# 320 mm fourth-axis trunnion rotary table

**Who needs it, and why**
- Job shops with a three-axis vertical machining centre, who want to cut several sides of a part in one clamping.
- A driven rotary table and an outboard end carry a cradle between them and turn the work about a horizontal axis.

**Work and motion**
- Work with fixture: 400 kg, centre of mass up to 90 mm off the axis, turning without end stops.
- Fixture bodies up to 750 mm long; work swings within a 250 mm radius.
- Top speed at least 30 rpm.
- Indexing within ±10 arc seconds.
- Clamped, it holds 2,000 Nm of cutting torque on top of the work's weight.
- The work must not swing if power or air fails.
- The control must know that the axis is clamped before a cut starts.

**With the cradle off**
- Takes existing 320 mm faceplate fixtures: eight T-slots 14 H7, centring bore 130 H7.
- Passes 90 mm bar.

**Fit to the machine**
- Table 1,400 × 500 mm, 18 mm T-slots at ISO 299 pitches of 63, 80, 100, 125 or 160 mm. Overhang is allowed.
- Overall at most 1,500 × 850 × 620 mm at rest, without loose hoses and cables.
- At most 520 kg without work.
- Supplies: a 200 V fourth-axis amplifier for motors up to 3 kW, 24 V DC, and air at 5.5 bar. There is no hydraulic supply.
- Coolant and chips all day.

**Business**
- 50 a year; works cost at most €14,000.
- We are a machine-tool accessory shop. We cannot grind gear flanks, and all tooling and patterns together may cost €15,000.

# The design

## What the work asks of the axis

The work's weight gives 400 × 9.81 × 0.09 = 353 Nm. The cradle and its end brackets, about 60 kg at 0.08 m, add some 50 Nm. The drive must therefore turn 400 Nm, and the clamp must hold 2,000 + 400 = 2,400 Nm.

## Getting the swing over the base

The ledge corners swing at √(160² + 171²) = 234 mm, and the work at 250. The table housing has a centre height of 210, so on a 40 mm base the ledges would strike. Risers of 70 lift the axis to 320 above the machine's table, 280 above the base. The support's riser is ground last, to bring both axes within 0.02.

A 60 mm base would add 81 kg to a 470 kg unit and break the mass limit, so the base stays at 40.

The front T-bolts share one slot with the keyway. Three long holes reach 250 to 320 behind them, which meets 252, 320, 300, 250 and 320 at the five slot pitches.

## Choices weighed

| Choice | Taken | Rejected, and why |
|---|---|---|
| Drive | Servo, 2:1 spur gears, 60:1 worm | Direct-drive ring motor: must make 400 Nm without reduction, and needs a costly motor and ring encoder. Worm alone at 60:1: 12 × 60 × 0.46 = 331 Nm, too little |
| Motor place | Behind the housing, parallel to the worm | In line with the spindle: blocks the bar and makes the unit about 1,536 long |
| Clamp power | Air-to-oil booster | Air alone: 43 kN at 5.5 bar needs a ring piston 374 outside on a 200 bore, wider than the 360 housing |
| Table clamp | Three turning discs, six wet faces | One dry disc: 47.7 kN × 0.12 × 2 × 0.116 m = 1,330 Nm |
| Far end | Floating bearings and a brake | Fixed bearings: 20 K between cradle and base forces 0.26 mm into them |

## Turning 400 Nm with little lost motion

At 4,000 rpm, 120:1 gives 33.3 rpm. The worm's lead angle is 5.3°. With friction of 0.1 its efficiency is about 46%, so 12 Nm at the motor gives about 650 Nm at a crawl; I rate it at 620.

The wheel has 60 teeth of module 4. Its worm has flank leads of 12.747 and 12.495, so moving it 1 mm inward takes up 0.02 of backlash. The worm's thrust bearings sit in an M70 × 1.5 cartridge with 6 mm of travel, reached through a hatch. The motor pinion is long enough to stay in full mesh.

We cannot grind flanks. Worm and spur gears are therefore cut to size in 31CrMoV9 and nitrided, which moves them little. The bronze wheel is milled on five axes, which saves a special hob.

One crossed roller bearing, 200 × 260 × 25, alone locates the cradle along its axis. The spindle keeps a 101 bore, so the clamp's discs and piston are rings.

## Holding the cut at both ends

A 60 mm air piston drives a 22 mm ram, a ratio of 7.4. With 10% lost in seals, 5.2 bar of air makes 34.5 bar of oil. The 240/200 ring piston then pushes with 47.7 kN. Less 1.1 kN of return springs, 46.6 × 0.08 × 6 × 0.116 m gives about 2,600 Nm. Disc bending takes some of this, so I rate the clamp at 2,450.

The cradle is open on one side for access. Its 50 × 40 rail, 876 long and scalloped in two places, has a torsional stiffness near 40 kNm/rad; bending perhaps doubles that. A torque of 1,000 Nm at the far end would turn it about 0.01 rad. The support therefore gets its own brake: 50.1 kN on two dry faces at 100 mm radius, rated at 1,150 Nm.

The clamps need 11.1 + 5.8 cm³ of oil, plus about 4 for give. The ram delivers about 27.

The valve clamps when its current fails. If air fails, the motor's brake holds the cradle; it needs at most 400 / 120 = 3.3 Nm.

## Pieces for 50 a year

| Pieces | Material | Process | What it asks of the shape |
|---|---|---|---|
| Table housing, gear case, support housing | Cast iron GJL-300 | Sand cast, machine | Draft, machining stock; an 84 × 280 core opening in the table housing |
| Base, risers, cradle, adapters | S355 | Mill, grind | Flat plates, holes from few sides |
| Ledges, guide keys | C45 | Mill, grind | Plain bars |
| Faceplate, pistons, casing, brake hub, rear plate, spacers, cartridge parts | C45 | Turn, drill; mill the faceplate's T-slots | Round sections |
| Spindle, support shaft, booster ram | 42CrMo4 | Turn, grind | Undercuts at ground shoulders |
| Worm, spur gears, seal sleeve | 31CrMoV9 | Turn, cut teeth, nitride | No flank grinding |
| Worm wheel | CuSn12 | Turn, five-axis mill | Throated teeth |
| Clamp and brake discs, thin spacers | Spring steel | Laser, grind | Flat rings |
| Booster barrel and head | 6061-T6 | Mill, bore | Two blocks, four ties |
| Motor and booster covers | DC01 | Laser, bend; motor cover also welded | Folded trays |

Castings beat welded boxes here: the oil chamber comes as one piece without seams, and three patterns are shared by every unit.

**Bought:** servo with brake and absolute encoder, bearings, seals, valve, switches, fittings, hose, cable and fasteners.

## Order of assembly

1. Build spindle, bearing, spacer and wheel; insert them and fit the retainer.
2. Screw in the worm, then its cartridge and gear; run in and set the backlash.
3. Grind the shim, stack the discs, and fit the clamp as one unit.
4. Add faceplate, covers, gear case, motor, valve and booster.
5. Build the support with its brake.
6. Bolt risers and table to the base; set the support loosely on its keys.
7. Screw each ledge to its adapter from behind, then fit both adapters and the cradle. Slide the support until the brake disc touches, bring it back 0.15, and screw it down.
8. Connect the hose, fill and bleed.

## Check against the brief

| Target | Verdict |
|---|---|
| 400 kg, 90 off axis | Met by calculation: 400 Nm needed, 620 rated. It turns without end stops, as no line runs to the cradle |
| Fixture 750 long, swing 250 | Met: 876 between arms; 280 to the base, with room for nuts 35 high |
| 30 rpm | Met: 33.3. At 30, 400 Nm takes 1.26 kW, or 1.9 of the motor's 2.7 with 65% efficiency at speed |
| ±10 arc seconds | To be tested at the table. Unground flanks will probably need pitch compensation in the control, measured anew with each off-centre work on: backlash of 0.01 / 120.5 rad at the wheel and 0.1 / 46 / 60 at the spur gears makes 25 arc seconds where the wheel runs tightest and more elsewhere, and such work changes flanks as it turns. Missed at the bare cradle's far end: 0.002 rad is some 400 arc seconds |
| Hold 2,000 Nm plus weight | To be tested: 2,450 calculated at the table against 2,400, which hangs on a friction of 0.08. Below about 0.078 the clamp needs another pair of discs |
| No swing on failure | To be tested: clamps close without current, motor brake holds without air. Its torque has yet to be specified, above the 3.3 Nm needed |
| Clamp state known | Met: the oil pressure switch reads both clamps. The support's hose is screwed on, because a quick coupling closes when parted, and the switch could not tell; an open line loses pressure. A plug would hide it too, so the line may be plugged only with the cradle off. The oil keeps its 34.5 bar without current, so each parting means venting the air first and bleeding afterwards |
| Faceplate fixtures, 90 bar | Met: slots and bore as asked, 101 through |
| Machine table and slots | Met: base 1,270 × 406 on 1,400 × 500, all five pitches |
| Overall size | Met: 1,344 × 738 × 548 against 1,500 × 850 × 620, with the free plug lying on top |
| 520 kg | Met by estimate: 470 |
| Supplies | Met if the amplifier also feeds the encoder its 5 V: 2.7 kW motor, 24 V, air; oil pressure is made on board |
| Coolant | To be tested: lip seals, gaskets and covers |
| €14,000, tooling €15,000 | Not costed: parts, patterns and tooling must be priced before release. Plain plates, the milled wheel, the catalogue servo and the booster serve it |

Weak spots, all still open:

- **Cradle twist.** Half the work's weight torque, 180 Nm, would twist the bare cradle by about 0.002 rad. The fixture must be a stiff plate bolted to both arms, or accuracy at the far end is lost. Must ±10 arc seconds hold there too? The buyer must say; plate and cradle together would then need more than 0.2 / 0.0000485 = 4,100 kNm/rad, as half the cradle's own 50 Nm and the table's error count too.
- **Worm.** It may not lock itself. The cradle must hang straight down before the motor comes off. A dead motor cannot lower it, so an M10 set screw in the gear case first holds the spur gear wherever it has stopped, against 400 / 60 = 6.7 Nm. Turned in with 8 Nm, it presses on the tips of the teeth with about 4 kN, and 4,000 × 0.1 × 0.048 gives 19 Nm. That grip is to be tested; if it slips, the cradle must be propped or slung before the motor comes off, as a pin between the teeth would not fit wherever the gear has stopped. Before the axis runs again, the screw goes back 4 mm to its place, with fresh sealant.
- **Brake gap.** The disc runs free only with the cradle 12 K colder to 20 K warmer than the base. The buyer must say what coolant and work bring; a wider span needs wider gaps and more piston stroke.
- **Upkeep.** Three oil levels need a weekly look, and the brake hose lies in front of the base. If the buyer cannot keep it clear there, it needs another route or a guard.

The model below has no fixture plate.

design.py (build123d, millimetres) builds the pieces and their assembly, and ends with product, the parts list, where each made piece names the folder of its shop programs. Its other words: bodies: what moves as one, the first standing still; joins: how the copies of a body hold; joints: a tree, each at 0 in the pose drawn; stops: copies that meet at the end of a range; couples: gears, screws, belts and cables; springs: their two ends; order: each copy with the way it comes from, and how far; show: about six seconds of the product at work; carries: the load of its use; yearly: how many are made in a year; spec: the ratings, loads, sizes and flows of such a product; drives: what moves each axis; tools: tool points with their payload; harnesses: wires and cables with their ends, holds and runs, cut to length; fills: oil, gas, sand, potting or vacuum in a vessel, not drawn; tolerances: datums, sizes and fits that matter, by piece. Part 1 of 5:

FILE: design.py
"""320 mm fourth-axis rotary table with a trunnion cradle and a braked support, on one base plate."""
from math import acos, asin, atan2, cos, degrees, hypot, pi, radians, sin, tan

from build123d import *


PX, NX, PY, NY, PZ, NZ = (1, 0, 0), (-1, 0, 0), (0, 1, 0), (0, -1, 0), (0, 0, 1), (0, 0, -1)
ORIGIN = (0, 0, 0)
STANDING = (Align.CENTER, Align.CENTER, Align.MIN)


def circle_of(count, diameter, z, start=0.0):
    """Evenly spaced places on a bolt circle about Z."""
    angles = [radians(start + 360 * k / count) for k in range(count)]
    return [(diameter / 2 * cos(a), diameter / 2 * sin(a), z) for a in angles]


# ---- Standards
G18, G14, G38, G34 = 9.73, 13.16, 16.66, 26.44  # ISO 228 pipe threads
G18_DEPTH, G18_STUD = 9, 7  # thread of a G1/8 port, and of what goes into it
EYE_DEPTH = 28  # thread for an M16 eye bolt, DIN 580
PIPE_THREADS = {G18: "G1/8", G14: "G1/4", G38: "G3/8", G34: "G3/4"}
PITCH = {3: 0.5, 4: 0.7, 5: 0.8, 6: 1, 8: 1.25, 10: 1.5, 12: 1.75, 16: 2, 25: 1.5,
         G18: 0.907, G14: 1.337, G38: 1.337, G34: 1.814}
TAP_DRILL = {3: 2.5, 4: 3.3, 5: 4.2, 6: 5, 8: 6.8, 10: 8.5, 12: 10.2, 16: 14, 25: 23.5, G18: 8.8, G14: 11.8, G38: 15.25, G34: 24.5}
CLEARANCE = {3: 3.4, 4: 4.5, 5: 5.5, 6: 6.6, 8: 9, 10: 11, 12: 13.5, 16: 17.5}
COUNTERBORE = {4: 8, 5: 10, 6: 11, 8: 14, 10: 17.5, 12: 20, 16: 26}
HEAD_SINK = {d: d + 1 for d in COUNTERBORE}  # a cap screw's head lies 1 under the face
CAP_HEAD = {3: (5.5, 2.5), 4: (7, 3), 5: (8.5, 4), 6: (10, 5), 8: (13, 6), 10: (16, 8), 12: (18, 10), 16: (24, 14)}
SPIGOT_PLAY, CASING_PLAY, ANODISED_PLAY, PISTON_PLAY, PLATE_PLAY = 0.02, 0.06, 0.08, 0.1, 0.2  # on the diameter
GLAND_DEPTH, SLIDING_GLAND, GLAND_WIDTH = 0.8, 0.85, 4 / 3  # O-ring grooves, in cords; the pistons' rings are squeezed less
DOWEL_PLAY = 0.03  # dowels in blind holes are tight in one piece, and a slip fit in the one that lifts off
RETAINER_GAP, CAP_GAP = 0.2, 0.3  # under these flanges, so that their screws clamp the narrowest bearing too
RELIEF_W, RELIEF_DEPTH = 2, 0.5  # undercuts at ground shoulders
TWIST_POINT, CARBIDE_POINT = 118, 140  # drills' angles
REAM_STOCK = 0.2  # on the diameter
BLEED_BALL, BLEED_D, BLEED_THREAD, BLEED_CORE = 6, 4, 11.5, 13.5  # an M8 set screw presses a ball on the mouth of the bleed drilling
BLEED_SEAT = BLEED_CORE + (TAP_DRILL[8] - BLEED_D) / 2 / tan(radians(TWIST_POINT / 2))
BLEED_BALL_AT = BLEED_SEAT - (BLEED_BALL ** 2 - BLEED_D ** 2) ** 0.5 / 2
CORNER_GAP = 0.3  # between the flanges of a folded box
CAST_STOCK, DRAFT, POCKET_DRAFT = 3, 1, 2  # machining stock and draft angles of the iron castings

# ---- Base plate and risers, in the product's frame
BASE_L, BASE_W, BASE_T, BASE_CORNER = 1270, 406, 40, 10
RISER_H, CENTRE_HEIGHT = 70, 210
AXIS_Z = BASE_T + RISER_H + CENTRE_HEIGHT
TABLE_X, SUPPORT_X = 510, -564  # the front faces of the two housings
KEYED_SLOT_Y = -178  # the front T-bolts and the keys share one 18 mm slot of the machine's table
HOLD_DOWN = [(x, KEYED_SLOT_Y, BASE_T) for x in (-455, 0, 455)]  # M16 T-bolts
REAR_BOLT_REACH = (250, 320)  # long holes so far behind them meet a slot at pitches 63, 80, 100, 125 and 160 (ISO 299)
STOP_HOLES = [(x, -115, BASE_T) for x in (315, 331)]
SPARE_HOLES = [(-490, -150, BASE_T), (-488, -36, BASE_T), (-384, -128, BASE_T)]
KEY_W, KEY_H, KEY_L, KEYWAY_DEPTH = 18, 10, 25, 5  # guide keys 18 h7
BASE_KEY_HOLES = [(x, KEYED_SLOT_Y, KEYWAY_DEPTH) for x in (-550, 550)]  # for the machine's own keys
TABLE_RISER_SCREWS = [(x, y, RISER_H) for x in (15, 70) for y in (-130, 130)]
TABLE_RISER_DOWELS = [(45, y, 0) for y in (-80, 80)]
SUPPORT_RISER_SCREWS = [(-30, y, RISER_H) for y in (-115, -45, 45, 115)]
SUPPORT_RISER_DOWELS = [(-30, y, 0) for y in (-80, 80)]
RISER_SCREW_SINK, RISER_DOWEL_D, RISER_DOWEL_L = 24, 12, 30
SUPPORT_RISER_L, SUPPORT_RISER_W = 64, 350
PRY_SLOT_X, PRY_SLOT, PRY_SLOT_H, RISER_KEYWAY_DEPTH = 62, (36, 14), 6, KEYWAY_DEPTH + 1

# ---- Table housing: origin on the axis in its front face, axes as the product's
HOUSING_T, HOUSING_HALF, HOUSING_TOP = 125, 180, 180
TOE_L, TOE_H, HOUSING_EDGE = 30, 38, 3
GROOVE_X, GROOVE_DEPTH, GROOVE_END, GROOVE_CORNER = 94, 15, 20, 6  # 18 mm grooves for hold-down blocks, top and foot
CORE_X, CORE_Y, CORE_Z = (35, 75), (-160, 152), (-185, 155)  # oil chamber
SUMP_X, SUMP_Y, SUMP_Z = (40, 96), (-163, -132), (-184, -94)  # reaches the drain and the level glass
SWITCH_BOSS_D, SWITCH_BOSS_Y, BRIDGE_H, BRIDGE_END = 32, 110, 50, 8
CARTRIDGE_BOSS_Y, CARTRIDGE_BOSS_TOP = 140, -98
WINDOW_X, WINDOW_Z, WINDOW_DEPTH, WINDOW_CORNER = (16, 100), (-130, 150), 24, 6  # core opening
NICHE_Y, NICHE_W, NICHE_Z, NICHE_DEPTH, NICHE_CORNER = 100, 44, (-182, -126), 27, 8
HOUSING_LEAD_IN = 1.5  # at the bores that O-rings and bearings enter
TOE_BOLTS = [(-TOE_L / 2, y, TOE_H - CENTRE_HEIGHT) for y in (-163, 163)]
TOE_JACKS = [(-TOE_L / 2, y, TOE_H - CENTRE_HEIGHT) for y in (-142, 142)]  # M10, to lift the table off its keys
HEEL_BOLTS = [(114, y, NICHE_Z[0]) for y in (-NICHE_Y, NICHE_Y)]
TABLE_KEYS = [(x, 0, KEYWAY_DEPTH - CENTRE_HEIGHT) for x in (-14, 68)]
LIFTING_HOLES = [(16, -92, HOUSING_TOP), (16, 140, HOUSING_TOP), (98, 105, HOUSING_TOP)]
TOP_HOLES = [(22, -124, HOUSING_TOP), (22, -143, HOUSING_TOP), (62, 45, HOUSING_TOP), (80, 165, HOUSING_TOP)]
BREATHER_AT, DRAIN_AT = (34, 45, HOUSING_TOP), (88, -HOUSING_HALF, -174)
LEVEL_GLASS_AT = (HOUSING_T, -146, -112)  # oil covers the mesh and the main bearing's lowest rollers
GASKET_T, GASKET_GAP = 1, 0.8
SIDE_COVER_T, SIDE_COVER_BOTTOM = 10, -158
SIDE_COVER_SCREWS = [(x, z) for x in (8, 117) for z in (-140, 15, 170)]
SIDE_COVER_DOWELS, COVER_DOWEL_D, COVER_DOWEL_GRIP = [(117, 132), (8, -88)], 6, 10
SIDE_GLASS_AT = (24, 80)  # oil level when the table lies on its back
PLATE_X, PLATE_W, PLATE_T = 61, 56, 0.8
NAME_PLATE_Z, NAME_PLATE_H, RATING_PLATE_Z, RATING_PLATE_H = -23, 30, -86, 84
RIVET_INSET, NAME_PLATE_CREST = 5, (40, 3)
INSPECTION_AT, INSPECTION_SIZE, INSPECTION_SCREW_X, INSPECTION_RECESS = (56, -121, HOUSING_TOP), (52, 62, 8), 11, 15

# ---- Spindle line: stations along the axis behind the housing's front face
FACEPLATE_D, FACEPLATE_FRONT, FACEPLATE_BACK = 320, -50, -12
SLOT_COUNT, SLOT_THROAT, SLOT_HEAD_W, SLOT_HEAD_H, SLOT_DEPTH = 8, 14, 23, 9, 23  # T-slot 14 H7, DIN 650
LOCATING_BORE, LOCATING_DEPTH, THROUGH_BORE = 130, 30, 101
SPINDLE_D, FLANGE_D, FLANGE_FRONT, PILOT_D = 150, 215, -16, 108
BEARING_BORE, BEARING_OD, BEARING_W = 200, 260, 25  # crossed roller bearing
FRONT_SEAL, FRONT_SEAL_AT = (FLANGE_D, 240, 12), -14
RETAINER_D, RETAINER_NOSE_D, RETAINER_T, RETAINER_ORING = 316, 268, 10, (265, 2)
RETAINER_GROOVE = (RETAINER_ORING[0] - 0.5, RETAINER_ORING[0] - 0.5 + 2 * GLAND_WIDTH * RETAINER_ORING[1], -GLAND_DEPTH * RETAINER_ORING[1], 0)
WHEEL_ROOM_D, WHEEL_FRONT, WHEEL_W, WHEEL_LEAD_IN = 252, 41, 30, 1.5
SPINDLE_PCD = 176
FACEPLATE_SCREWS = circle_of(8, SPINDLE_PCD, FACEPLATE_FRONT, 22.5)
WHEEL_SCREWS = circle_of(8, SPINDLE_PCD, WHEEL_FRONT + WHEEL_W)
DOWEL_D, DOWEL_GRIP, WHEEL_DOWEL_L = 10, 10, 50  # dowels carry the torque from the wheel to the faceplate
WHEEL_DOWELS = circle_of(2, SPINDLE_PCD, BEARING_W, 22.5)
FACEPLATE_DOWELS = circle_of(2, 190, FLANGE_FRONT, 11)
RETAINER_SCREWS = circle_of(12, 290, -RETAINER_T, 15)
DOG_X, DOG_D, DOG_L, DOG_GRIP, DOG_GAP = (BEARING_W + WHEEL_FRONT) / 2, 8, 24, 9, 0.5  # a dowel in the wheel's spacer
DOG_AT, DOG_SEAT_D = (FLANGE_D / 2, 0, DOG_X), DOG_D - 0.02  # its fit alone holds it
HOME_SWITCH_AT = (DOG_X, HOUSING_HALF, 0)  # bearing and wheel stand four times its range from its side
HOME_SWITCH_IN = HOUSING_HALF - FLANGE_D / 2 - (DOG_L - DOG_GRIP) - DOG_GAP

# ---- Worm gear 60 : 1 and spur stage 2 : 1
PRESSURE_ANGLE = radians(20)
WORM_MODULE, WHEEL_TEETH, WORM_PITCH_D, WORM_CENTRES = 4, 60, 43, 142
LEAD_ANGLE = asin(WORM_MODULE / WORM_PITCH_D)
WHEEL_PITCH_D = WORM_MODULE * WHEEL_TEETH / cos(LEAD_ANGLE)
LEAD_SPLIT, WORM_BACKLASH, WHEEL_BACKLASH = 0.01, 0.02, 0.02  # flank leads 1% either side: 1 mm inward takes up 0.02
WORM_OD, WORM_ROOT_D, WORM_THREAD_L, WORM_NECK_D, JOURNAL_D = 51, 33, 76, 32, 25
WHEEL_OD, TIP_CLEARANCE, WHEEL_CROWN = 251, 1, 0.04  # the flanks ease off toward both faces, which draws the oil in
THROAT_R = WORM_ROOT_D / 2 + TIP_CLEARANCE
WORM_X, WORM_TUNNEL_D = WHEEL_FRONT + WHEEL_W / 2, 56
NEEDLE, NEEDLE_AT = (JOURNAL_D, 32, 20), -80  # stations along the worm from the wheel's centre
NEEDLE_SEAT_D = NEEDLE[1] - 0.02  # N6, as a drawn cup needs
THRUST, THRUST_AT = (JOURNAL_D, 52, 15), 154  # 7205 B pair
# The pair is run in on the bench as drawn, 0.04 loose, and flushed; then its backlash is set to 0.01 where the wheel runs tightest.
# Through the gear case's hatch a bar slackens the lock ring and screws the cartridge in by its cap, 0.0025 a hole
CARTRIDGE_D, CARTRIDGE_FRONT, CARTRIDGE_BACK, CAP_D, CAP_BACK = 66, 142, 204, 84, 216
ADJUSTER_D, ADJUSTER_PITCH, ADJUSTER_FRONT, ADJUSTER_TRAVEL = 70, 1.5, 170, 6  # M70 x 1.5
ADJUSTER_DEPTH = HOUSING_HALF - ADJUSTER_FRONT + ADJUSTER_TRAVEL + 1
LOCK_RING_D, LOCK_RING_BACK, BAR_HOLE_DEPTH = 96, CARTRIDGE_BACK - ADJUSTER_TRAVEL, 8
LOCK_RING_HOLES, CAP_HOLES = circle_of(12, LOCK_RING_D, 191), circle_of(12, CAP_D, 210, 15)
CARTRIDGE_SCREWS = circle_of(6, 60, CAP_BACK)
LOCKNUT_AT, CARTRIDGE_ORING_AT, CAP_ORING_AT = THRUST_AT + 2 * THRUST[2], 152, 200
INPUT_SEAL = (32, 45, 7)
SPUR_MODULE, GEAR_TEETH, PINION_TEETH, SPUR_BACKLASH = 2, 46, 23, 0.05
GEAR_BORE, GEAR_SEAT, GEAR_FRONT, GEAR_BACK, PINION_BACK = 22, 193, 218, 238, 253
PINION_FRONT = GEAR_FRONT - ADJUSTER_TRAVEL - 1  # the gear moves with the worm, and stays in full mesh
SHAFT_KEY_W, SHAFT_KEY_L, SHAFT_KEY_SINK, HUB_KEY_DEPTH = 6, 16, 3.5, 2.8  # DIN 6885
GEAR_KEY_AT, PINION_KEY_AT, PINION_SCREW_AT, PINION_HUB_D = 227, 243, 246, 40
SLEEVE_ORING_AT, GEAR_LEAD_IN, GEAR_WASHER_D, GEAR_WASHER_T = 199, 0.5, 34, 5.5
SPUR_CENTRES, MESH_ANGLE = SPUR_MODULE * (GEAR_TEETH + PINION_TEETH) / 2, -18  # the motor's way from the worm, from upright
MOTOR_X, MOTOR_Z = WORM_X + SPUR_CENTRES * sin(radians(MESH_ANGLE)), SPUR_CENTRES * cos(radians(MESH_ANGLE)) - WORM_CENTRES
MOTOR_SQUARE, MOTOR_L, MOTOR_FLANGE_T, MOTOR_SPIGOT, MOTOR_SHAFT_L = 130, 260, 12, (110, 6), 55  # servo 130
MOTOR_SCREWS = circle_of(4, 145, 0, 45)
MOTOR_POWER_AT, MOTOR_ENCODER_AT, MOTOR_SOCKET_TOP = 175, 237, 85

# ---- Table clamp: three turning and three fixed discs, six friction faces
CLAMP_WALL, DISC_PAIRS, DISC_T, DISC_GAP, DISC_SHIM_T = 90, 3, 0.8, 0.1, 2
SPACER_T = DISC_T + 2 * DISC_GAP
DISC_PITCH = DISC_T + SPACER_T
DISC_STATIONS = [CLAMP_WALL + k * DISC_PITCH for k in range(DISC_PAIRS)]
SPINDLE_BACK = CLAMP_WALL + DISC_GAP - DISC_SHIM_T
DISC_RING_FRONT = DISC_STATIONS[-1] + DISC_GAP + DISC_T
ROTOR_DISC_D, ROTOR_DISC_BORE, FIXED_DISC_D, FIXED_DISC_BORE, DISC_HOLE = 242, 108.2, 287, 216, 8.4
STRAP_COUNT, STRAP_R, STRAP_W, STRAP_SLOT, STRAP_TIE, FIXED_SPACER_BORE = 10, 123.75, 4, 2, 8, 254
CASING_D, CASING_FRONT, CASING_BACK = 288, CLAMP_WALL + DISC_PAIRS * DISC_PITCH, 124.5
PISTON_BORE, PISTON_D, PISTON_SHOULDER, PISTON_BACK, CLAMP_STROKE = 200, 240, 101.5, 111, 0.2
PISTON_ORING_AT, CASING_ORINGS_AT = 107, (105, 118)
PISTON_NOSE_BORE, SPRING_SEAT, RETAINING_RING_BORE, RETAINING_RING_D, RETAINING_RING_T = 225, 100, 166, 223, 4
SPRING_WIRE, SPRING_D, SPRING_COILS, SPRING_FREE, SPRING_FITTED = 1, 6, 4, 10.5, 9  # 31 N as fitted
SPRING_COUNT, SPRING_PCD, SPRING_POCKET = 36, 216, 6.6  # together four times the drag of the piston's O-rings
REAR_SEAL = (SPINDLE_D, 170, 12)
DISC_SCREWS, DISC_SCREW_SINK = circle_of(18, 126, CASING_BACK), 19
CASING_PCD = 266  # the casing's screws pinch the fixed discs' rims, which carry the clamp's torque by friction
CASING_SCREWS = [p for k, p in enumerate(circle_of(24, CASING_PCD, CASING_BACK)) if k % 12 not in (5, 6, 7)]  # none over the worm or opposite
CASING_PULLERS = circle_of(2, CASING_PCD, CASING_BACK, 90)  # M8, to draw the clamp out against its O-rings
CLAMP_SPRINGS = circle_of(SPRING_COUNT, SPRING_PCD, SPRING_SEAT)
RETAINING_RING_SCREWS = circle_of(6, 184, SPRING_SEAT - RETAINING_RING_T)
FEED_X, FEED_ANGLE = PISTON_BACK + 0.5, 20  # the casing's oil feed, from upright
FEED_WAY = Vector(sin(radians(FEED_ANGLE)), cos(radians(FEED_ANGLE)), 0)
FEED_AT = FEED_WAY * CASING_D / 2 + (0, 0, FEED_X)
# The feed opens into a ramped recess of the housing's bore, so that its edge cannot cut the O-ring that passes it
FEED_RECESS = [(CASING_D + 2 * depth, FEED_X + x) for depth, x in ((-0.2, -4.5), (0.6, -2.5), (0.6, 2.5), (-0.2, 4.5))]
CLAMP_OIL_GROOVE = (PISTON_BORE + 12, PISTON_D - 12, PISTON_BACK, PISTON_BACK + 1)  # spreads the oil behind the piston
DISC_DRAIN_AT, DISC_DRAIN_D = (CLAMP_WALL, 0, -123), 4  # the discs run wet, and their room drains to the sump
OIL_PORT = (HOUSING_T, -125, 158)
BLEED_AT = (FEED_X, CASING_D / 2 * sin(radians(FEED_ANGLE)), HOUSING_TOP)
GALLERY_AT, GALLERY_D, GALLERY_L, GALLERY_THREAD = (FEED_X, -HOUSING_HALF, OIL_PORT[2]), TAP_DRILL[8], 233, 12
PRESSURE_PORT, PRESSURE_SLANT, PRESSURE_DRILL = (94, HOUSING_HALF, 88), 16, 3  # a slanted drilling leads from this port to the feed recess
PRESSURE_WAY = Vector(sin(radians(PRESSURE_SLANT)), -cos(radians(PRESSURE_SLANT)), 0)
PRESSURE_END = Vector(FEED_X, ((CASING_D / 2) ** 2 - PRESSURE_PORT[2] ** 2) ** 0.5, PRESSURE_PORT[2])
PRESSURE_START, PRESSURE_DRILL_L = PRESSURE_END - PRESSURE_WAY * 54, 56

# ---- Gear case and motor cover, in the housing's frame
CASE_LEFT, CASE_BOTTOM, CASE_TOP, CASE_BACK = -40, -207, 177, 264
COVER_T, COVER_FRONT, COVER_BACK, COVER_TOP = 2, 238, 535, 197
CASE_CORNER = 4
COVER_LAND = 250  # the cover's sides are screwed against the case as far as here
COVER_SEAL_W, COVER_SEAL_T, COVER_SEAL_GAP = 6, 1.5, 1  # sponge strip behind that land
GEAR_ROOM_D, GEAR_ROOM_DEPTH, MOTOR_ROOM_D, MOTOR_ROOM_FLOOR = 100, 65, 102, 206
CASE_GLASS_AT, CASE_FILLER_AT = (HOUSING_T, 228, -166), (HOUSING_T, 222, -42)  # the spur gear dips in an oil bath of its own
CASE_DRAIN_AT = (WORM_X, 220, CASE_BOTTOM)  # beyond the base plate's edge
GEAR_LOCK_AT = (HOUSING_T, 226, -WORM_CENTRES)  # a set screw, turned in against the spur gear's teeth before the motor comes off
HATCH_AT, HATCH_SIZE, HATCH_CORNER, HATCH_DEPTH = (HOUSING_T, 199.5, -132), (29, 56), 7, 40  # above the oil
HATCH_COVER_SIZE, HATCH_COVER_T = (37, 86), 4
HATCH_SCREWS = [(x, y, 0) for x in (-11, 11) for y in (-35, 35)]
BAY_X, BAY_Z, BAY_FLOOR, BAY_CORNER = (-24, 109), (-13, 165), 202, 12  # the valve bay
VALVE_PAD, VALVE_PAD_BOTTOM = 226, 108
CASE_LONG_SCREWS = [(x, CASE_BACK, z) for x, z in ((12, -192), (112, -192), (112, -60))]
CASE_SHORT_SCREWS = [(x, BAY_FLOOR, z) for x, z in ((12, 60), (66, 85))]
CASE_SCREW_SINK = 19
CASE_DOWELS, CASE_DOWEL_D, CASE_DOWEL_L = [(x, HOUSING_HALF, z) for x, z in ((114, -78), (108, 140))], 8, 20
SWITCH_WELLS = [(HOME_SWITCH_AT, 22), (PRESSURE_PORT, 28)]  # box spanners reach both switches through the bay's floor
COVER_SCREW_Y, COVER_SCREW_Z = 244, (-160, -20, 180)
AIR_Y, AIR_IN_Z, AIR_CLAMP_Z, AIR_RELEASE_Z = 211, 140, 128, 152  # drillings under the valve pad
VALVE_X, VALVE_H, VALVE_ROW = 32, 24, 6  # the valve's five ports lie in two rows
VALVE_SUPPLY = (VALVE_ROW, 0, 0)
VALVE_OUTLETS, VALVE_EXHAUSTS = ([(x, z - AIR_IN_Z, 0) for z in (AIR_CLAMP_Z, AIR_RELEASE_Z)] for x in (-VALVE_ROW, VALVE_ROW))
VALVE_SCREWS = [(0, y, VALVE_H) for y in (-18, 18)]
EXHAUST_AT = (HOUSING_T, 190, 114)  # both exhausts blow into the hollow under the pad, and leave it here
VALVE_SOCKET, PRESSURE_SWITCH_H, HOME_SWITCH_OUT = (0, -47, 34), 54, 23
EARTH_SCREWS, EARTH_TAB_AT, EARTH_TAB_L = [(0, BAY_FLOOR, 30), (-5, BAY_FLOOR, 88)], (CASE_LEFT + COVER_T, 274, 45), 14
CABLE_PORT, CABLE_PORT_D = (HOUSING_T, 219, 48), 30
CABLE_ELBOW_OUT, CABLE_ELBOW_UP, CABLE_FLANGE = 44, 55, (46, 36, 5)
CABLE_D, CABLE_ELBOW_BORE, CABLE_ELBOW_R, GLAND_AT = 15, 21, 28, 35
CABLE_FLANGE_SCREWS = [(x, y, CABLE_FLANGE[2]) for x in (-18, 18) for y in (-13.5, 13.5)]
INLET_SIZE, INLET_Y = (38, 34, 28), 203
INLET_OUTLET = (0, AIR_Y - INLET_Y, 0)
INLET_SCREWS, BARB_AT = [(-INLET_SIZE[0], 25, z) for z in (-6.5, 6.5)], (-24, 10)
PLUG_D, PLUG_L, PLUG_AT, PLUG_HEADING = 48, 90, (24, 124), 65  # the free plug lies on the housing

# ---- Air-to-oil booster 7.4 : 1: origin on the ram's axis, under the barrel
# Once in the cup its ram gives 27 cm3. The clamp takes 11.1, the support brake 5.8, and the give of plates, seals and hose 4.
BOOSTER_T, BOOSTER_Y = 64, (-40, 62)
BOOSTER_AT = (HOUSING_T + BOOSTER_T / 2, 113, -44)
AIR_BORE, AIR_RECESS, RAM_D, BOOSTER_STROKE = 60, (30, 1), 22, 80
BARREL_FLOOR, AIR_PISTON_T, HEAD_SPIGOT, HEAD_H = 12, 14, 8, 100
BARREL_H = BARREL_FLOOR + AIR_PISTON_T + BOOSTER_STROKE + HEAD_SPIGOT
MAKE_UP_AT, MAKE_UP_GROOVE = BARREL_H + 6, (25, 5)
CUP, CUP_AT, CUP_GROOVE_W = (RAM_D, 28, 4.5), BARREL_H + 11, 5
RAM_TIP, RAM_NOSE, RAM_LEAD_IN = CUP_AT - 1, (19.8, 4), 0.5  # the nose tapers at 15 degrees, and opens the cup's lip gently
AIR_ORING_AT, HEAD_ORING_AT, RETURN_PORT_AT = BARREL_FLOOR + 6, BARREL_H - 4, BARREL_H - HEAD_SPIGOT - 2
RESERVOIR_Y, RESERVOIR_DEPTH = 38, 75
RESERVOIR_GLASS_AT = (BOOSTER_T / 2, RESERVOIR_Y, 185)
BOOSTER_TIES = [(x, y, 0) for x in (-22, 22) for y in (-31.5, 31.5)]
BOOSTER_TIE_SINK = 56
BOOSTER_MOUNTS, BOOSTER_MOUNT_SINK = [(BOOSTER_T / 2, 52, z) for z in (23, 93)], 18
OUTLET_AT = (-9, BOOSTER_Y[0], OIL_PORT[2] - BOOSTER_AT[2])
RAM_BORE_END = RAM_TIP + BOOSTER_STROKE + 1
BOX_T, BOX_Y, BOX_Z = 1.5, (-61, 65), (14, 220)  # the cover stands clear of the through bore
BOX_SCREWS = [(BOOSTER_T / 2, y, z) for y, z in ((-28, 160), (52, 160), (52, 58))]
CROSS_BRANCH = BOOSTER_T / 2 + OUTLET_AT[0]
CROSS_L, CROSS_STUD, CROSS_ARM, ELBOW_OUT, ELBOW_DROP = 32, 10, 24, 9, 40
HOSE_TAIL_L, UNION_L, PIPE_D, PIPE_WALL, PIPE_GRIP = 26, 19, 8, 1, 10
PIPE_L = BOOSTER_AT[1] + OUTLET_AT[1] - UNION_L - OIL_PORT[1] - CROSS_ARM + 2 * PIPE_GRIP
AIR_ELBOW_OUT, AIR_ELBOW_ARM = 14, 18

# ---- Support: origin on the axis in its front face, Z away from the cradle, Y up, X to the operator
SUPPORT_R, SUPPORT_T, SUPPORT_PAD, SUPPORT_FOOT_W, SUPPORT_FOOT_H = 140, 56, 152, 340, 24
SUPPORT_PAD_W, SUPPORT_POCKET = 44, 19  # both faces are cored out above the foot
EAR_TOP, EAR_ROOT, EAR_CUT, EAR_FILLET = SUPPORT_FOOT_H - 2 - CENTRE_HEIGHT, 144, 16, 2  # milled seats of the foot's screws
SUPPORT_BOLTS = [(x, EAR_TOP, z) for x in (-158, 158) for z in (14, 42)]
SUPPORT_KEYS = [(0, KEYWAY_DEPTH - CENTRE_HEIGHT, z) for z in (14, 42)]
SUPPORT_SIDE_HOLES = [(SUPPORT_R, y, 28) for y in (-135, -162)]
SUPPORT_PORT, SUPPORT_PORT_SINK, HOSE_ELBOW_OUT, HOSE_ELBOW_DROP = (SUPPORT_R, 0, 20), 2, 33, 44
# Only the table locates the cradle along its axis: here both outer rings slide in one plain bore
SUPPORT_BEARING, SUPPORT_BALL, SUPPORT_BEARINGS_AT = (80, 125, 14), 10, (13, 30)  # 16016
BEARING_SPACER_T = SUPPORT_BEARINGS_AT[1] - SUPPORT_BEARINGS_AT[0] - SUPPORT_BEARING[2]
SHAFT_FLANGE_D, SHAFT_FRONT, SHAFT_BORE, SHAFT_COLLAR_D = 130, -6, 40, 90
SHAFT_BACK = SUPPORT_BEARINGS_AT[1] + SUPPORT_BEARING[2] + BEARING_SPACER_T
SUPPORT_FRONT_SEAL, SUPPORT_REAR_SEAL = (SHAFT_FLANGE_D, 150, 10), (SHAFT_COLLAR_D, 110, 8)
BRAKE_ROOM_D, BRAKE_DISC_D, BRAKE_BORE, BRAKE_D = 230, 214, 160, 210
BRAKE_SHOULDER, BRAKE_ORING_AT, BRAKE_BACK, BRAKE_STROKE = 52, 61, 65, 0.25
BRAKE_DISC_T, BRAKE_GAP = 1, 0.15  # the disc runs free with the cradle 12 K colder to 20 K warmer than the base
BRAKE_NOSE_BORE, SPRING_DISC_BORE, SPRING_DISC_D = 190, 96, 188
SPRING_DISC_T, SPRING_DISC_SET = 0.8, 0.3  # the piston at rest bends the disc so far: about 1000 N
REAR_PLATE_D, REAR_PLATE_BACK, BRAKE_FEED_R, BRAKE_FEED_AT = 276, 77, 123, 65.5
BRAKE_OIL_GROOVE = (BRAKE_BORE + 16, BRAKE_D - 16, BRAKE_BACK, BRAKE_BACK + 0.5)  # spreads the oil behind the piston
REAR_PLATE_SCREWS = circle_of(8, 254, REAR_PLATE_BACK, 22.5)
BRAKE_HUB_SCREWS, BRAKE_HUB_SINK = circle_of(12, 64, REAR_PLATE_BACK), 20  # they grip the disc for the brake's torque
BRAKE_PINS = circle_of(4, (BRAKE_BORE + BRAKE_D) / 2, BRAKE_OIL_GROOVE[3], 45)  # they take the piston's half of the torque
BRAKE_PIN_D, BRAKE_PIN_L, BRAKE_PIN_GRIP, BRAKE_PIN_HOLE = 8, 14, 7, 8.05  # pressed into the rear plate; the piston slides on them
SPRING_DISC_INNER = circle_of(20, 108, BRAKE_SHOULDER)
SPRING_DISC_OUTER = circle_of(12, 178, BRAKE_SHOULDER)

# ---- Cradle: adapters and ledges have their origin on the axis in the adapter's face, Z away from the cradle
ADAPTER_T, ADAPTER_EDGE, ADAPTER_RECESS, SUPPORT_ADAPTER_D = 20, 1, 2, 280
CRADLE_RIGHT = TABLE_X + FACEPLATE_FRONT - ADAPTER_T
CRADLE_LEFT = SUPPORT_X - SHAFT_FRONT - ADAPTER_RECESS + ADAPTER_T
CRADLE_L, CRADLE_X = CRADLE_RIGHT - CRADLE_LEFT, (CRADLE_RIGHT + CRADLE_LEFT) / 2
CRADLE_W, CRADLE_T, CRADLE_DROP, RAIL_W, ARM_W, ARM_FILLET = 320, 40, 95, 50, 52, 28
SCALLOP_X, SCALLOP_R, SCALLOP_DEPTHS = 285, 28, (20, 27)
LEDGE_H, ARM_HOLE_INSET = 36, 26
LEDGE_TOP = -CRADLE_DROP - CRADLE_T
ARM_M12, ARM_M10 = (-125, 0, 125), (-92, 92)
FIXTURE_HOLES, FIXTURE_SEAT, FIXTURE_THREAD = (-70, 70), (12, 10), (10, 28)  # 12 H7 over M10: shoulder screws locate and hold the fixture
ARM_DOWELS = (-54, 54)
LEDGE_DOWELS = [(x, LEDGE_TOP - LEDGE_H / 2, 0) for x in (-72, 72)]
SLOT_PINS = circle_of(2, 240, ADAPTER_T, 45)  # they key the adapter into two T-slots, whose floors keep them in
SLOT_PIN_L, SLOT_PIN_GRIP = 36, 13.5
LEDGE_SCREWS = [(x, LEDGE_TOP - LEDGE_H / 2, ADAPTER_T) for x in (-108, -36, 36, 108)]
T_BOLTS = circle_of(2, 280, 0) + circle_of(2, 210, 0, 90)
SUPPORT_ADAPTER_SCREWS = circle_of(8, 110, 0)
CENTRING_PILOT_D, CENTRING_PILOT_L, CENTRING_BORE = 50, 15, 25
ADAPTER_CENTRE_HOLE = 12
RIM_HOLE_ANGLE, RIM_HOLE_DROP = 25, 68
SUPPORT_RIM_HOLES = [(side * SUPPORT_ADAPTER_D / 2, -20, ADAPTER_T / 2) for side in (-1, 1)]


# ---- Features that many pieces share
def on_level(places, z):
    return [(x, y, z) for x, y, _ in places]


def towards(place, way, depth=0.0):
    """A place whose Z points along way, depth further on."""
    return Plane(Vector(place) + Vector(way) * depth, z_dir=way).location


def half_section(*corners):
    """Half the section of a turned piece, from corners (diameter, z) or (diameter, z, chamfer)."""
    with BuildSketch(Plane.XZ) as section:
        Polygon(*[(c[0] / 2, c[1]) for c in corners], align=None)
        for d, z, size in (c for c in corners if len(c) == 3):
            chamfer(section.vertices().sort_by_distance((d / 2, z, 0))[0], size)
    return section.sketch


def block(xs, ys, zs, mode=Mode.ADD):
    with Locations((xs[0], ys[0], zs[0])):
        Box(xs[1] - xs[0], ys[1] - ys[0], zs[1] - zs[0], align=Align.MIN, mode=mode)


def rounded_block(xs, ys, zs, radius, along=None):
    """A core or pocket: all its edges rounded, or only those along one axis."""
    with BuildPart() as core:
        block(xs, ys, zs)
        fillet(core.edges().filter_by(along) if along else core.edges(), radius)
    return core.part


def rod(d, start, end, way=PZ, at=ORIGIN):
    with Locations(towards(at, way, start)):
        Cylinder(d / 2, end - start, align=STANDING)


def hexagon(across_flats, start, end, way=PZ, at=ORIGIN, mode=Mode.ADD):
    with BuildSketch(Plane(towards(at, way, start))) as flats:
        RegularPolygon(across_flats / 2, 6, major_radius=False)
    extrude(flats.sketch, end - start, mode=mode)


def holes(places, way, *steps):
    """Holes from places along way; each step is (diameter, depth)."""
    with Locations(*[towards(p, way) for p in places]):
        for d, depth in steps:
            Cylinder(d / 2, depth, align=STANDING, mode=Mode.SUBTRACT)


def drilling(places, way, d, depth, angle=TWIST_POINT):
    """An oil or air passage that ends in the drill's point."""
    holes(places, way, (d, depth))
    with Locations(*[towards(p, way, depth) for p in places]):
        Cone(d / 2, 0, d / 2 / tan(radians(angle / 2)), align=STANDING, mode=Mode.SUBTRACT)


def tapped(places, way, d, depth):
    """Blind threads, drilled three pitches deeper."""
    holes(places, way, (d, depth), (TAP_DRILL[d], depth + round(3 * PITCH[d])))


def bleeder(place, way, length):
    """The thread and ball seat of a bleed screw, over its drilling."""
    holes([place], way, (8, BLEED_THREAD))
    drilling([place], way, TAP_DRILL[8], BLEED_CORE)
    drilling([place], way, BLEED_D, length)


def inward(places):
    """The way from each place to the Z axis."""
    return [-Vector(x, y).normalized() for x, y, _ in places]


def bar_holes(places, d):
    for place, way in zip(places, inward(places)):
        drilling([place], way, d, BAR_HOLE_DEPTH)


def counterbored(places, way, d, through, sink=None):
    holes(places, way, (CLEARANCE[d], through), (COUNTERBORE[d], sink or HEAD_SINK[d]))


def countersunk(places, way, d, through):
    with Locations(*[towards(p, -Vector(way)) for p in places]):
        CounterSinkHole(CLEARANCE[d] / 2, 1.12 * d, through, counter_sink_angle=90)


def groove(d0, d1, start, end):
    revolve(half_section((d0, start), (d1, start), (d1, end), (d0, end)), Axis.Z, mode=Mode.SUBTRACT)


def relief(d, z, way):
    """The grinding wheel's undercut at a shoulder; it runs from z along way (1 or -1), in a shaft or a bore."""
    groove(d - 2 * RELIEF_DEPTH, d + 2 * RELIEF_DEPTH, *sorted((z, z + way * RELIEF_W)))


def lead_in(place, way, d, size):
    """The chamfer at the mouth of a bore."""
    with Locations(towards(place, way)):
        Cone(d / 2 + size, d / 2, size, align=STANDING, mode=Mode.SUBTRACT)


def cast_pocket(mouth, depth, root=4):
    """What the sand leaves open: the sketch drawn along its normal, with draft and a rounded floor."""
    with BuildPart() as sand:
        extrude(mouth, depth, taper=POCKET_DRAFT)
        fillet(sand.faces().sort_by(Axis(ORIGIN, mouth.face().normal_at()))[-1].edges(), root)
    return sand.part


def outer_gland(bore, z, cord, depth=GLAND_DEPTH):
    """The groove of an O-ring that seals in a bore."""
    groove(bore - 2 * depth * cord, bore + 1, z - GLAND_WIDTH * cord / 2, z + GLAND_WIDTH * cord / 2)


def inner_gland(shaft, z, cord, depth=GLAND_DEPTH):
    """The groove of an O-ring that seals on a shaft."""
    groove(shaft - 1, shaft + 2 * depth * cord, z - GLAND_WIDTH * cord / 2, z + GLAND_WIDTH * cord / 2)


def shaft_keyway(z):
    with BuildSketch(Plane.YZ.offset(GEAR_BORE / 2 - SHAFT_KEY_SINK)) as seat:
        with Locations((0, z)):
            SlotOverall(SHAFT_KEY_L, SHAFT_KEY_W, rotation=90)
    extrude(seat.sketch, SHAFT_KEY_W, mode=Mode.SUBTRACT)


def keyed_bore(start, end):
    holes([(0, 0, start)], PZ, (GEAR_BORE, end - start))
    block((0, GEAR_BORE / 2 + HUB_KEY_DEPTH), (-SHAFT_KEY_W / 2, SHAFT_KEY_W / 2), (start, end), Mode.SUBTRACT)


def involute(angle):
    return tan(angle) - angle


def base_radius(module, teeth, helix=0.0):
    return module * teeth / 2 / (cos(helix) ** 2 + tan(PRESSURE_ANGLE) ** 2) ** 0.5


def gear_outline(module, teeth, z, turn=0.0, helix=0.0, backlash=0.0):
    """Involute teeth at height z; the first stands turn degrees from +X."""
    pitch_r, base_r = module * teeth / 2 / cos(helix), base_radius(module, teeth, helix)
    root_r, tip_r = pitch_r - 1.25 * module, pitch_r + module
    at_base = pi / 2 / teeth - backlash / 2 / pitch_r + involute(acos(base_r / pitch_r))
    foot_r = max(root_r, base_r)
    flank = [(r, at_base - involute(acos(base_r / r))) for r in (foot_r + (tip_r - foot_r) * k / 5 for k in range(6))]
    with BuildSketch(Plane.XY.offset(z)) as outline:
        with BuildLine():
            for k in range(teeth):
                def point(r, angle):
                    return Vector(r, 0).rotate(Axis.Z, turn + 360 * k / teeth + degrees(angle))
                foot = flank[0][1]
                for side in (-1, 1):
                    Spline(*[point(r, side * a) for r, a in flank])
                    if foot_r > root_r:
                        Line(point(root_r, side * foot), point(foot_r, side * foot))
                ThreePointArc(point(tip_r, -flank[-1][1]), point(tip_r, 0), point(tip_r, flank[-1][1]))
                ThreePointArc(point(root_r, foot), point(root_r, pi / teeth), point(root_r, 2 * pi / teeth - foot))
        make_face()
    return outline.sketch


def worm_flank(side):
    """Lead and angle of the worm's flank that faces side (1 or -1), and its station on the root cylinder.

    Both flanks have the wheel's base pitch, so each rolls on a pitch circle of its own."""
    base_r = base_radius(WORM_MODULE, WHEEL_TEETH, LEAD_ANGLE)
    rolling_r = WHEEL_PITCH_D / 2 * (1 + side * LEAD_SPLIT)
    angle = acos(base_r / rolling_r)
    half_gap = rolling_r * (pi / 2 / WHEEL_TEETH + involute(angle) - involute(acos(2 * base_r / WHEEL_PITCH_D)))
    at_root = half_gap - WORM_BACKLASH / 2 + (WORM_CENTRES - rolling_r - WORM_ROOT_D / 2) * tan(angle)
    return 2 * pi * rolling_r / WHEEL_TEETH, angle, side * at_root


def worm_groove(turn):
    """One turn of the gap between the worm's two flanks."""
    depth, rails = (WORM_OD - WORM_ROOT_D) / 2 + 0.5, []
    for side, thread, rise in ((1, turn, 0), (1, turn, depth), (-1, turn + 1, depth), (-1, turn + 1, 0)):
        lead, angle, at_root = worm_flank(side)
        start = at_root - side * rise * tan(angle) + thread * lead
        rails.append(Edge.make_helix(lead, lead, WORM_ROOT_D / 2 + rise, center=(0, 0, start)))
    walls = [Face.make_surface_from_curves(a, b) for a, b in zip(rails, rails[1:] + rails[:1])]
    ends = [Face(Wire.make_polygon([rail @ t for rail in rails])) for t in (0, 1)]
    return Solid(Shell(walls + ends)).fix()


def wheel_flank(side, height, across):
    """The point of the wheel that the worm's flank touches, so high over the worm's axis and so far from the wheel's middle."""
    lead, angle, at_root = worm_flank(side)
    rolling_r, r = lead * WHEEL_TEETH / (2 * pi), hypot(height, across)
    station = at_root - side * (r - WORM_ROOT_D / 2) * tan(angle) + lead * atan2(across, height) / (2 * pi)
    station += side * (WHEEL_BACKLASH / 2 + WHEEL_CROWN * (2 * across / WHEEL_W) ** 2)
    slope = side * tan(angle) * height / r + lead * across / (2 * pi * r * r)
    contact = (height + rolling_r - WORM_CENTRES) / slope
    return Vector(contact, height - WORM_CENTRES).rotate(Axis.Z, degrees((station - contact) / rolling_r))


def wheel_gap():
    """One tooth gap of the throated wheel; it wraps round the worm, so that the teeth bear along a line."""
    rim, steps = WORM_CENTRES - WHEEL_OD / 2 - TIP_CLEARANCE / 2, [k / 5 for k in range(6)]
    with BuildPart() as gap:
        for across in (k * (WHEEL_W + 2) / 6 for k in range(-3, 4)):
            foot, root = (((WORM_OD / 2 + over) ** 2 - across ** 2) ** 0.5 for over in (TIP_CLEARANCE / 2, TIP_CLEARANCE))
            left, right = ([wheel_flank(side, rim + (foot - rim) * t, across) for t in steps] for side in (-1, 1))
            with BuildSketch(Plane.XY.offset(WORM_X + across)):
                with BuildLine():
                    add([Edge.make_spline(flank, parameters=steps) for flank in (left, right)])
                    ThreePointArc(left[-1], (left[-1] + right[-1]).normalized() * (WORM_CENTRES - root), right[-1])
                    Line(right[0], left[0])
                make_face()
        loft()
    return gap.part


def tray(width, length, depth, t):
    """Sheet on z = 0 with both sides and the far end folded up at a radius of one thickness; open at y = 0."""
    bend, gap = 2 * t, CORNER_GAP
    with BuildPart() as sheet:
        with BuildSketch(Plane.XZ) as channel:
            for inset, mode in ((0, Mode.ADD), (t, Mode.SUBTRACT)):
                with Locations((0, depth)):
                    RectangleRounded(width - 2 * inset, 2 * (depth - inset), bend - inset, mode=mode)
            Rectangle(width, 2 * depth, mode=Mode.INTERSECT)
        extrude(amount=bend - length)
        with BuildSketch(Plane.YZ):
            for inset, mode in ((0, Mode.ADD), (t, Mode.SUBTRACT)):
                with Locations((0, depth)):
                    RectangleRounded(2 * (length - inset), 2 * (depth - inset), bend - inset, mode=mode)
            Rectangle(length, depth, align=Align.MIN, mode=Mode.INTERSECT)
        extrude(amount=width / 2 - bend, both=True)
        block((t + gap - width / 2, width / 2 - t - gap), (length - t, length), (bend + t, depth))
        for x in (-width / 2, width / 2 - t):
            block((x, x + t), (length - bend, length - t), (bend + t, depth))
    return sheet.part


def make_flat_ring(bore, outside, thickness, places=(), hole=0.0):
    with BuildPart() as ring:
        with BuildSketch():
            Circle(outside / 2)
            Circle(bore / 2, mode=Mode.SUBTRACT)
        extrude(amount=thickness)
        if places:
            holes(on_level(places, 0), PZ, (hole, thickness))
    return ring.part


# ---- Base
BASE_KEYWAY = (KEYED_SLOT_Y - KEY_W / 2, KEYED_SLOT_Y + KEY_W / 2)


def on_base(places, x):
    return [(x + p[0], p[1], BASE_T) for p in places]


def make_base_plate():
    with BuildPart() as base:
        Box(BASE_L, BASE_W, BASE_T, align=STANDING)
        chamfer(base.edges().filter_by(Axis.Z), BASE_CORNER)
        chamfer(base.edges().group_by(Axis.Z)[-1], 2)
        holes(HOLD_DOWN, NZ, (CLEARANCE[16], BASE_T))
        with BuildSketch():
            with Locations(*[(x, y + sum(REAR_BOLT_REACH) / 2) for x, y, _ in HOLD_DOWN]):
                SlotCenterToCenter(REAR_BOLT_REACH[1] - REAR_BOLT_REACH[0], CLEARANCE[16], rotation=90)
        extrude(amount=BASE_T, mode=Mode.SUBTRACT)
        tapped(STOP_HOLES, NZ, 6, 12)
        tapped(SPARE_HOLES, NZ, 10, 18)
        tapped(on_base(TABLE_RISER_SCREWS, TABLE_X) + on_base(SUPPORT_RISER_SCREWS, SUPPORT_X), NZ, 16, 28)
        holes(on_base(TABLE_RISER_DOWELS, TABLE_X) + on_base(SUPPORT_RISER_DOWELS, SUPPORT_X), NZ,
              (RISER_DOWEL_D, RISER_DOWEL_L / 2))
        block((-BASE_L / 2, BASE_L / 2), BASE_KEYWAY, (0, KEYWAY_DEPTH), Mode.SUBTRACT)  # 18 H7
        tapped(BASE_KEY_HOLES, PZ, 6, 12)
    return base.part


def riser(xs, width, screws, dowels):
    with BuildPart() as spacer:
        block(xs, (-width / 2, width / 2), (0, RISER_H))
        chamfer(spacer.edges().filter_by(Axis.Z), 3)
        block(xs, (-KEY_W / 2, KEY_W / 2), (RISER_H - RISER_KEYWAY_DEPTH, RISER_H), Mode.SUBTRACT)  # 18 H7
        counterbored(screws, NZ, 16, RISER_H, RISER_SCREW_SINK)
        holes(dowels, PZ, (RISER_DOWEL_D + DOWEL_PLAY, RISER_DOWEL_L / 2 + 2))
        tapped(on_level(dowels, RISER_H), NZ, 12, 22)  # for eye bolts
    return spacer.part


def make_table_riser():
    with BuildPart() as spacer:
        add(riser((-TOE_L, HOUSING_T), 2 * HOUSING_HALF, TABLE_RISER_SCREWS, TABLE_RISER_DOWELS))
        with BuildSketch():
            with Locations((PRY_SLOT_X, -HOUSING_HALF), (PRY_SLOT_X, HOUSING_HALF)):
                SlotOverall(*PRY_SLOT, rotation=90)
        extrude(amount=PRY_SLOT_H, mode=Mode.SUBTRACT)
        tapped(on_level(TOE_BOLTS + HEEL_BOLTS, RISER_H), NZ, 12, 24)
    return spacer.part


SUPPORT_RISER_THREADS = [(-z, -x, RISER_H) for x, _, z in SUPPORT_BOLTS]


def make_support_riser():
    # It is ground last, to the height that brings the support's axis within 0.02 of the table's
    with BuildPart() as spacer:
        add(riser((-SUPPORT_RISER_L, 0), SUPPORT_RISER_W, SUPPORT_RISER_SCREWS, SUPPORT_RISER_DOWELS))
        tapped(SUPPORT_RISER_THREADS, NZ, 10, 20)
    return spacer.part


def make_guide_key():
    with BuildPart() as key:
        Box(KEY_L, KEY_W - SPIGOT_PLAY, KEY_H, align=STANDING)
        chamfer(key.edges().filter_by(Axis.Z), 1)
        counterbored([(0, 0, KEY_H)], NZ, 6, KEY_H)
    return key.part


# ---- Table housing and its covers
ON_AXIS = Plane(ORIGIN, x_dir=PY, z_dir=PX).location
ON_WORM = Plane((WORM_X, 0, -WORM_CENTRES), x_dir=PZ, z_dir=PY).location
ON_MOTOR = Plane((MOTOR_X, 0, MOTOR_Z), x_dir=PZ, z_dir=PY).location


def seen_from(frame, places):
    return [tuple((frame * Pos(p)).position) for p in places]


def on_side(places, y):
    return [(p[0], y, p[-1]) for p in places]


HOUSING_BORES = [(BEARING_OD, BEARING_W), (WHEEL_ROOM_D, CORE_X[1] - 1), (SPINDLE_D + 10, HOUSING_T)]
WORM_MOUTH = (WORM_X, HOUSING_HALF, -WORM_CENTRES)
WORM_BORES = [(CARTRIDGE_D, HOUSING_HALF - CARTRIDGE_FRONT + ADJUSTER_TRAVEL + 1), (WORM_TUNNEL_D, HOUSING_HALF - NEEDLE_AT - NEEDLE[2]),
              (NEEDLE_SEAT_D, HOUSING_HALF - NEEDLE_AT), (NEEDLE[1] - 4, HOUSING_HALF - NEEDLE_AT + BRIDGE_END + 1)]
ADJUSTER_CORE = (ADJUSTER_D - ADJUSTER_PITCH, ADJUSTER_DEPTH + 2 * ADJUSTER_PITCH)
CARTRIDGE_MOUTH, CARTRIDGE_LEAD_IN = Vector(WORM_MOUTH) - (0, ADJUSTER_CORE[1], 0), 1
HOME_SWITCH_HOLE = [(CLEARANCE[8], 34), (8, 60)]  # M8 x 1 at its inner end
INSPECTION_THREADS = [Vector(INSPECTION_AT) + (x, 0, 0) for x in (-INSPECTION_SCREW_X, INSPECTION_SCREW_X)]
BOOSTER_THREADS = [Vector(BOOSTER_AT) + (-x, y, z) for x, y, z in BOOSTER_MOUNTS]

def oil_chamber():
    """The cored chamber with its sump and side opening, less bosses for home switch and cartridge and a bridge for the needle bearing."""
    with BuildPart() as boss:
        rod(SWITCH_BOSS_D, SWITCH_BOSS_Y, CORE_Y[1] + 5, PY, (DOG_X, 0, HOME_SWITCH_AT[2]))
    with BuildPart() as chamber:
        add(rounded_block(CORE_X, CORE_Y, (CARTRIDGE_BOSS_TOP, CORE_Z[1]), 10))
        add(rounded_block(CORE_X, (CORE_Y[0], CARTRIDGE_BOSS_Y), CORE_Z, 10))
        add(boss.part, mode=Mode.SUBTRACT)
        fillet(chamber.edges(Select.NEW), 2)
        add(rounded_block((0, HOUSING_T), (NEEDLE_AT - BRIDGE_END, NEEDLE_AT + NEEDLE[2]),
                          (-WORM_CENTRES - BRIDGE_H / 2, -WORM_CENTRES + BRIDGE_H / 2), 4, Axis.X), mode=Mode.SUBTRACT)
        fillet(chamber.edges(Select.NEW), 3)
        add(rounded_block(SUMP_X, SUMP_Y, SUMP_Z, 8))
        add(rounded_block(WINDOW_X, (-HOUSING_HALF - 40, WINDOW_DEPTH - HOUSING_HALF), WINDOW_Z, WINDOW_CORNER))
    return chamber.part
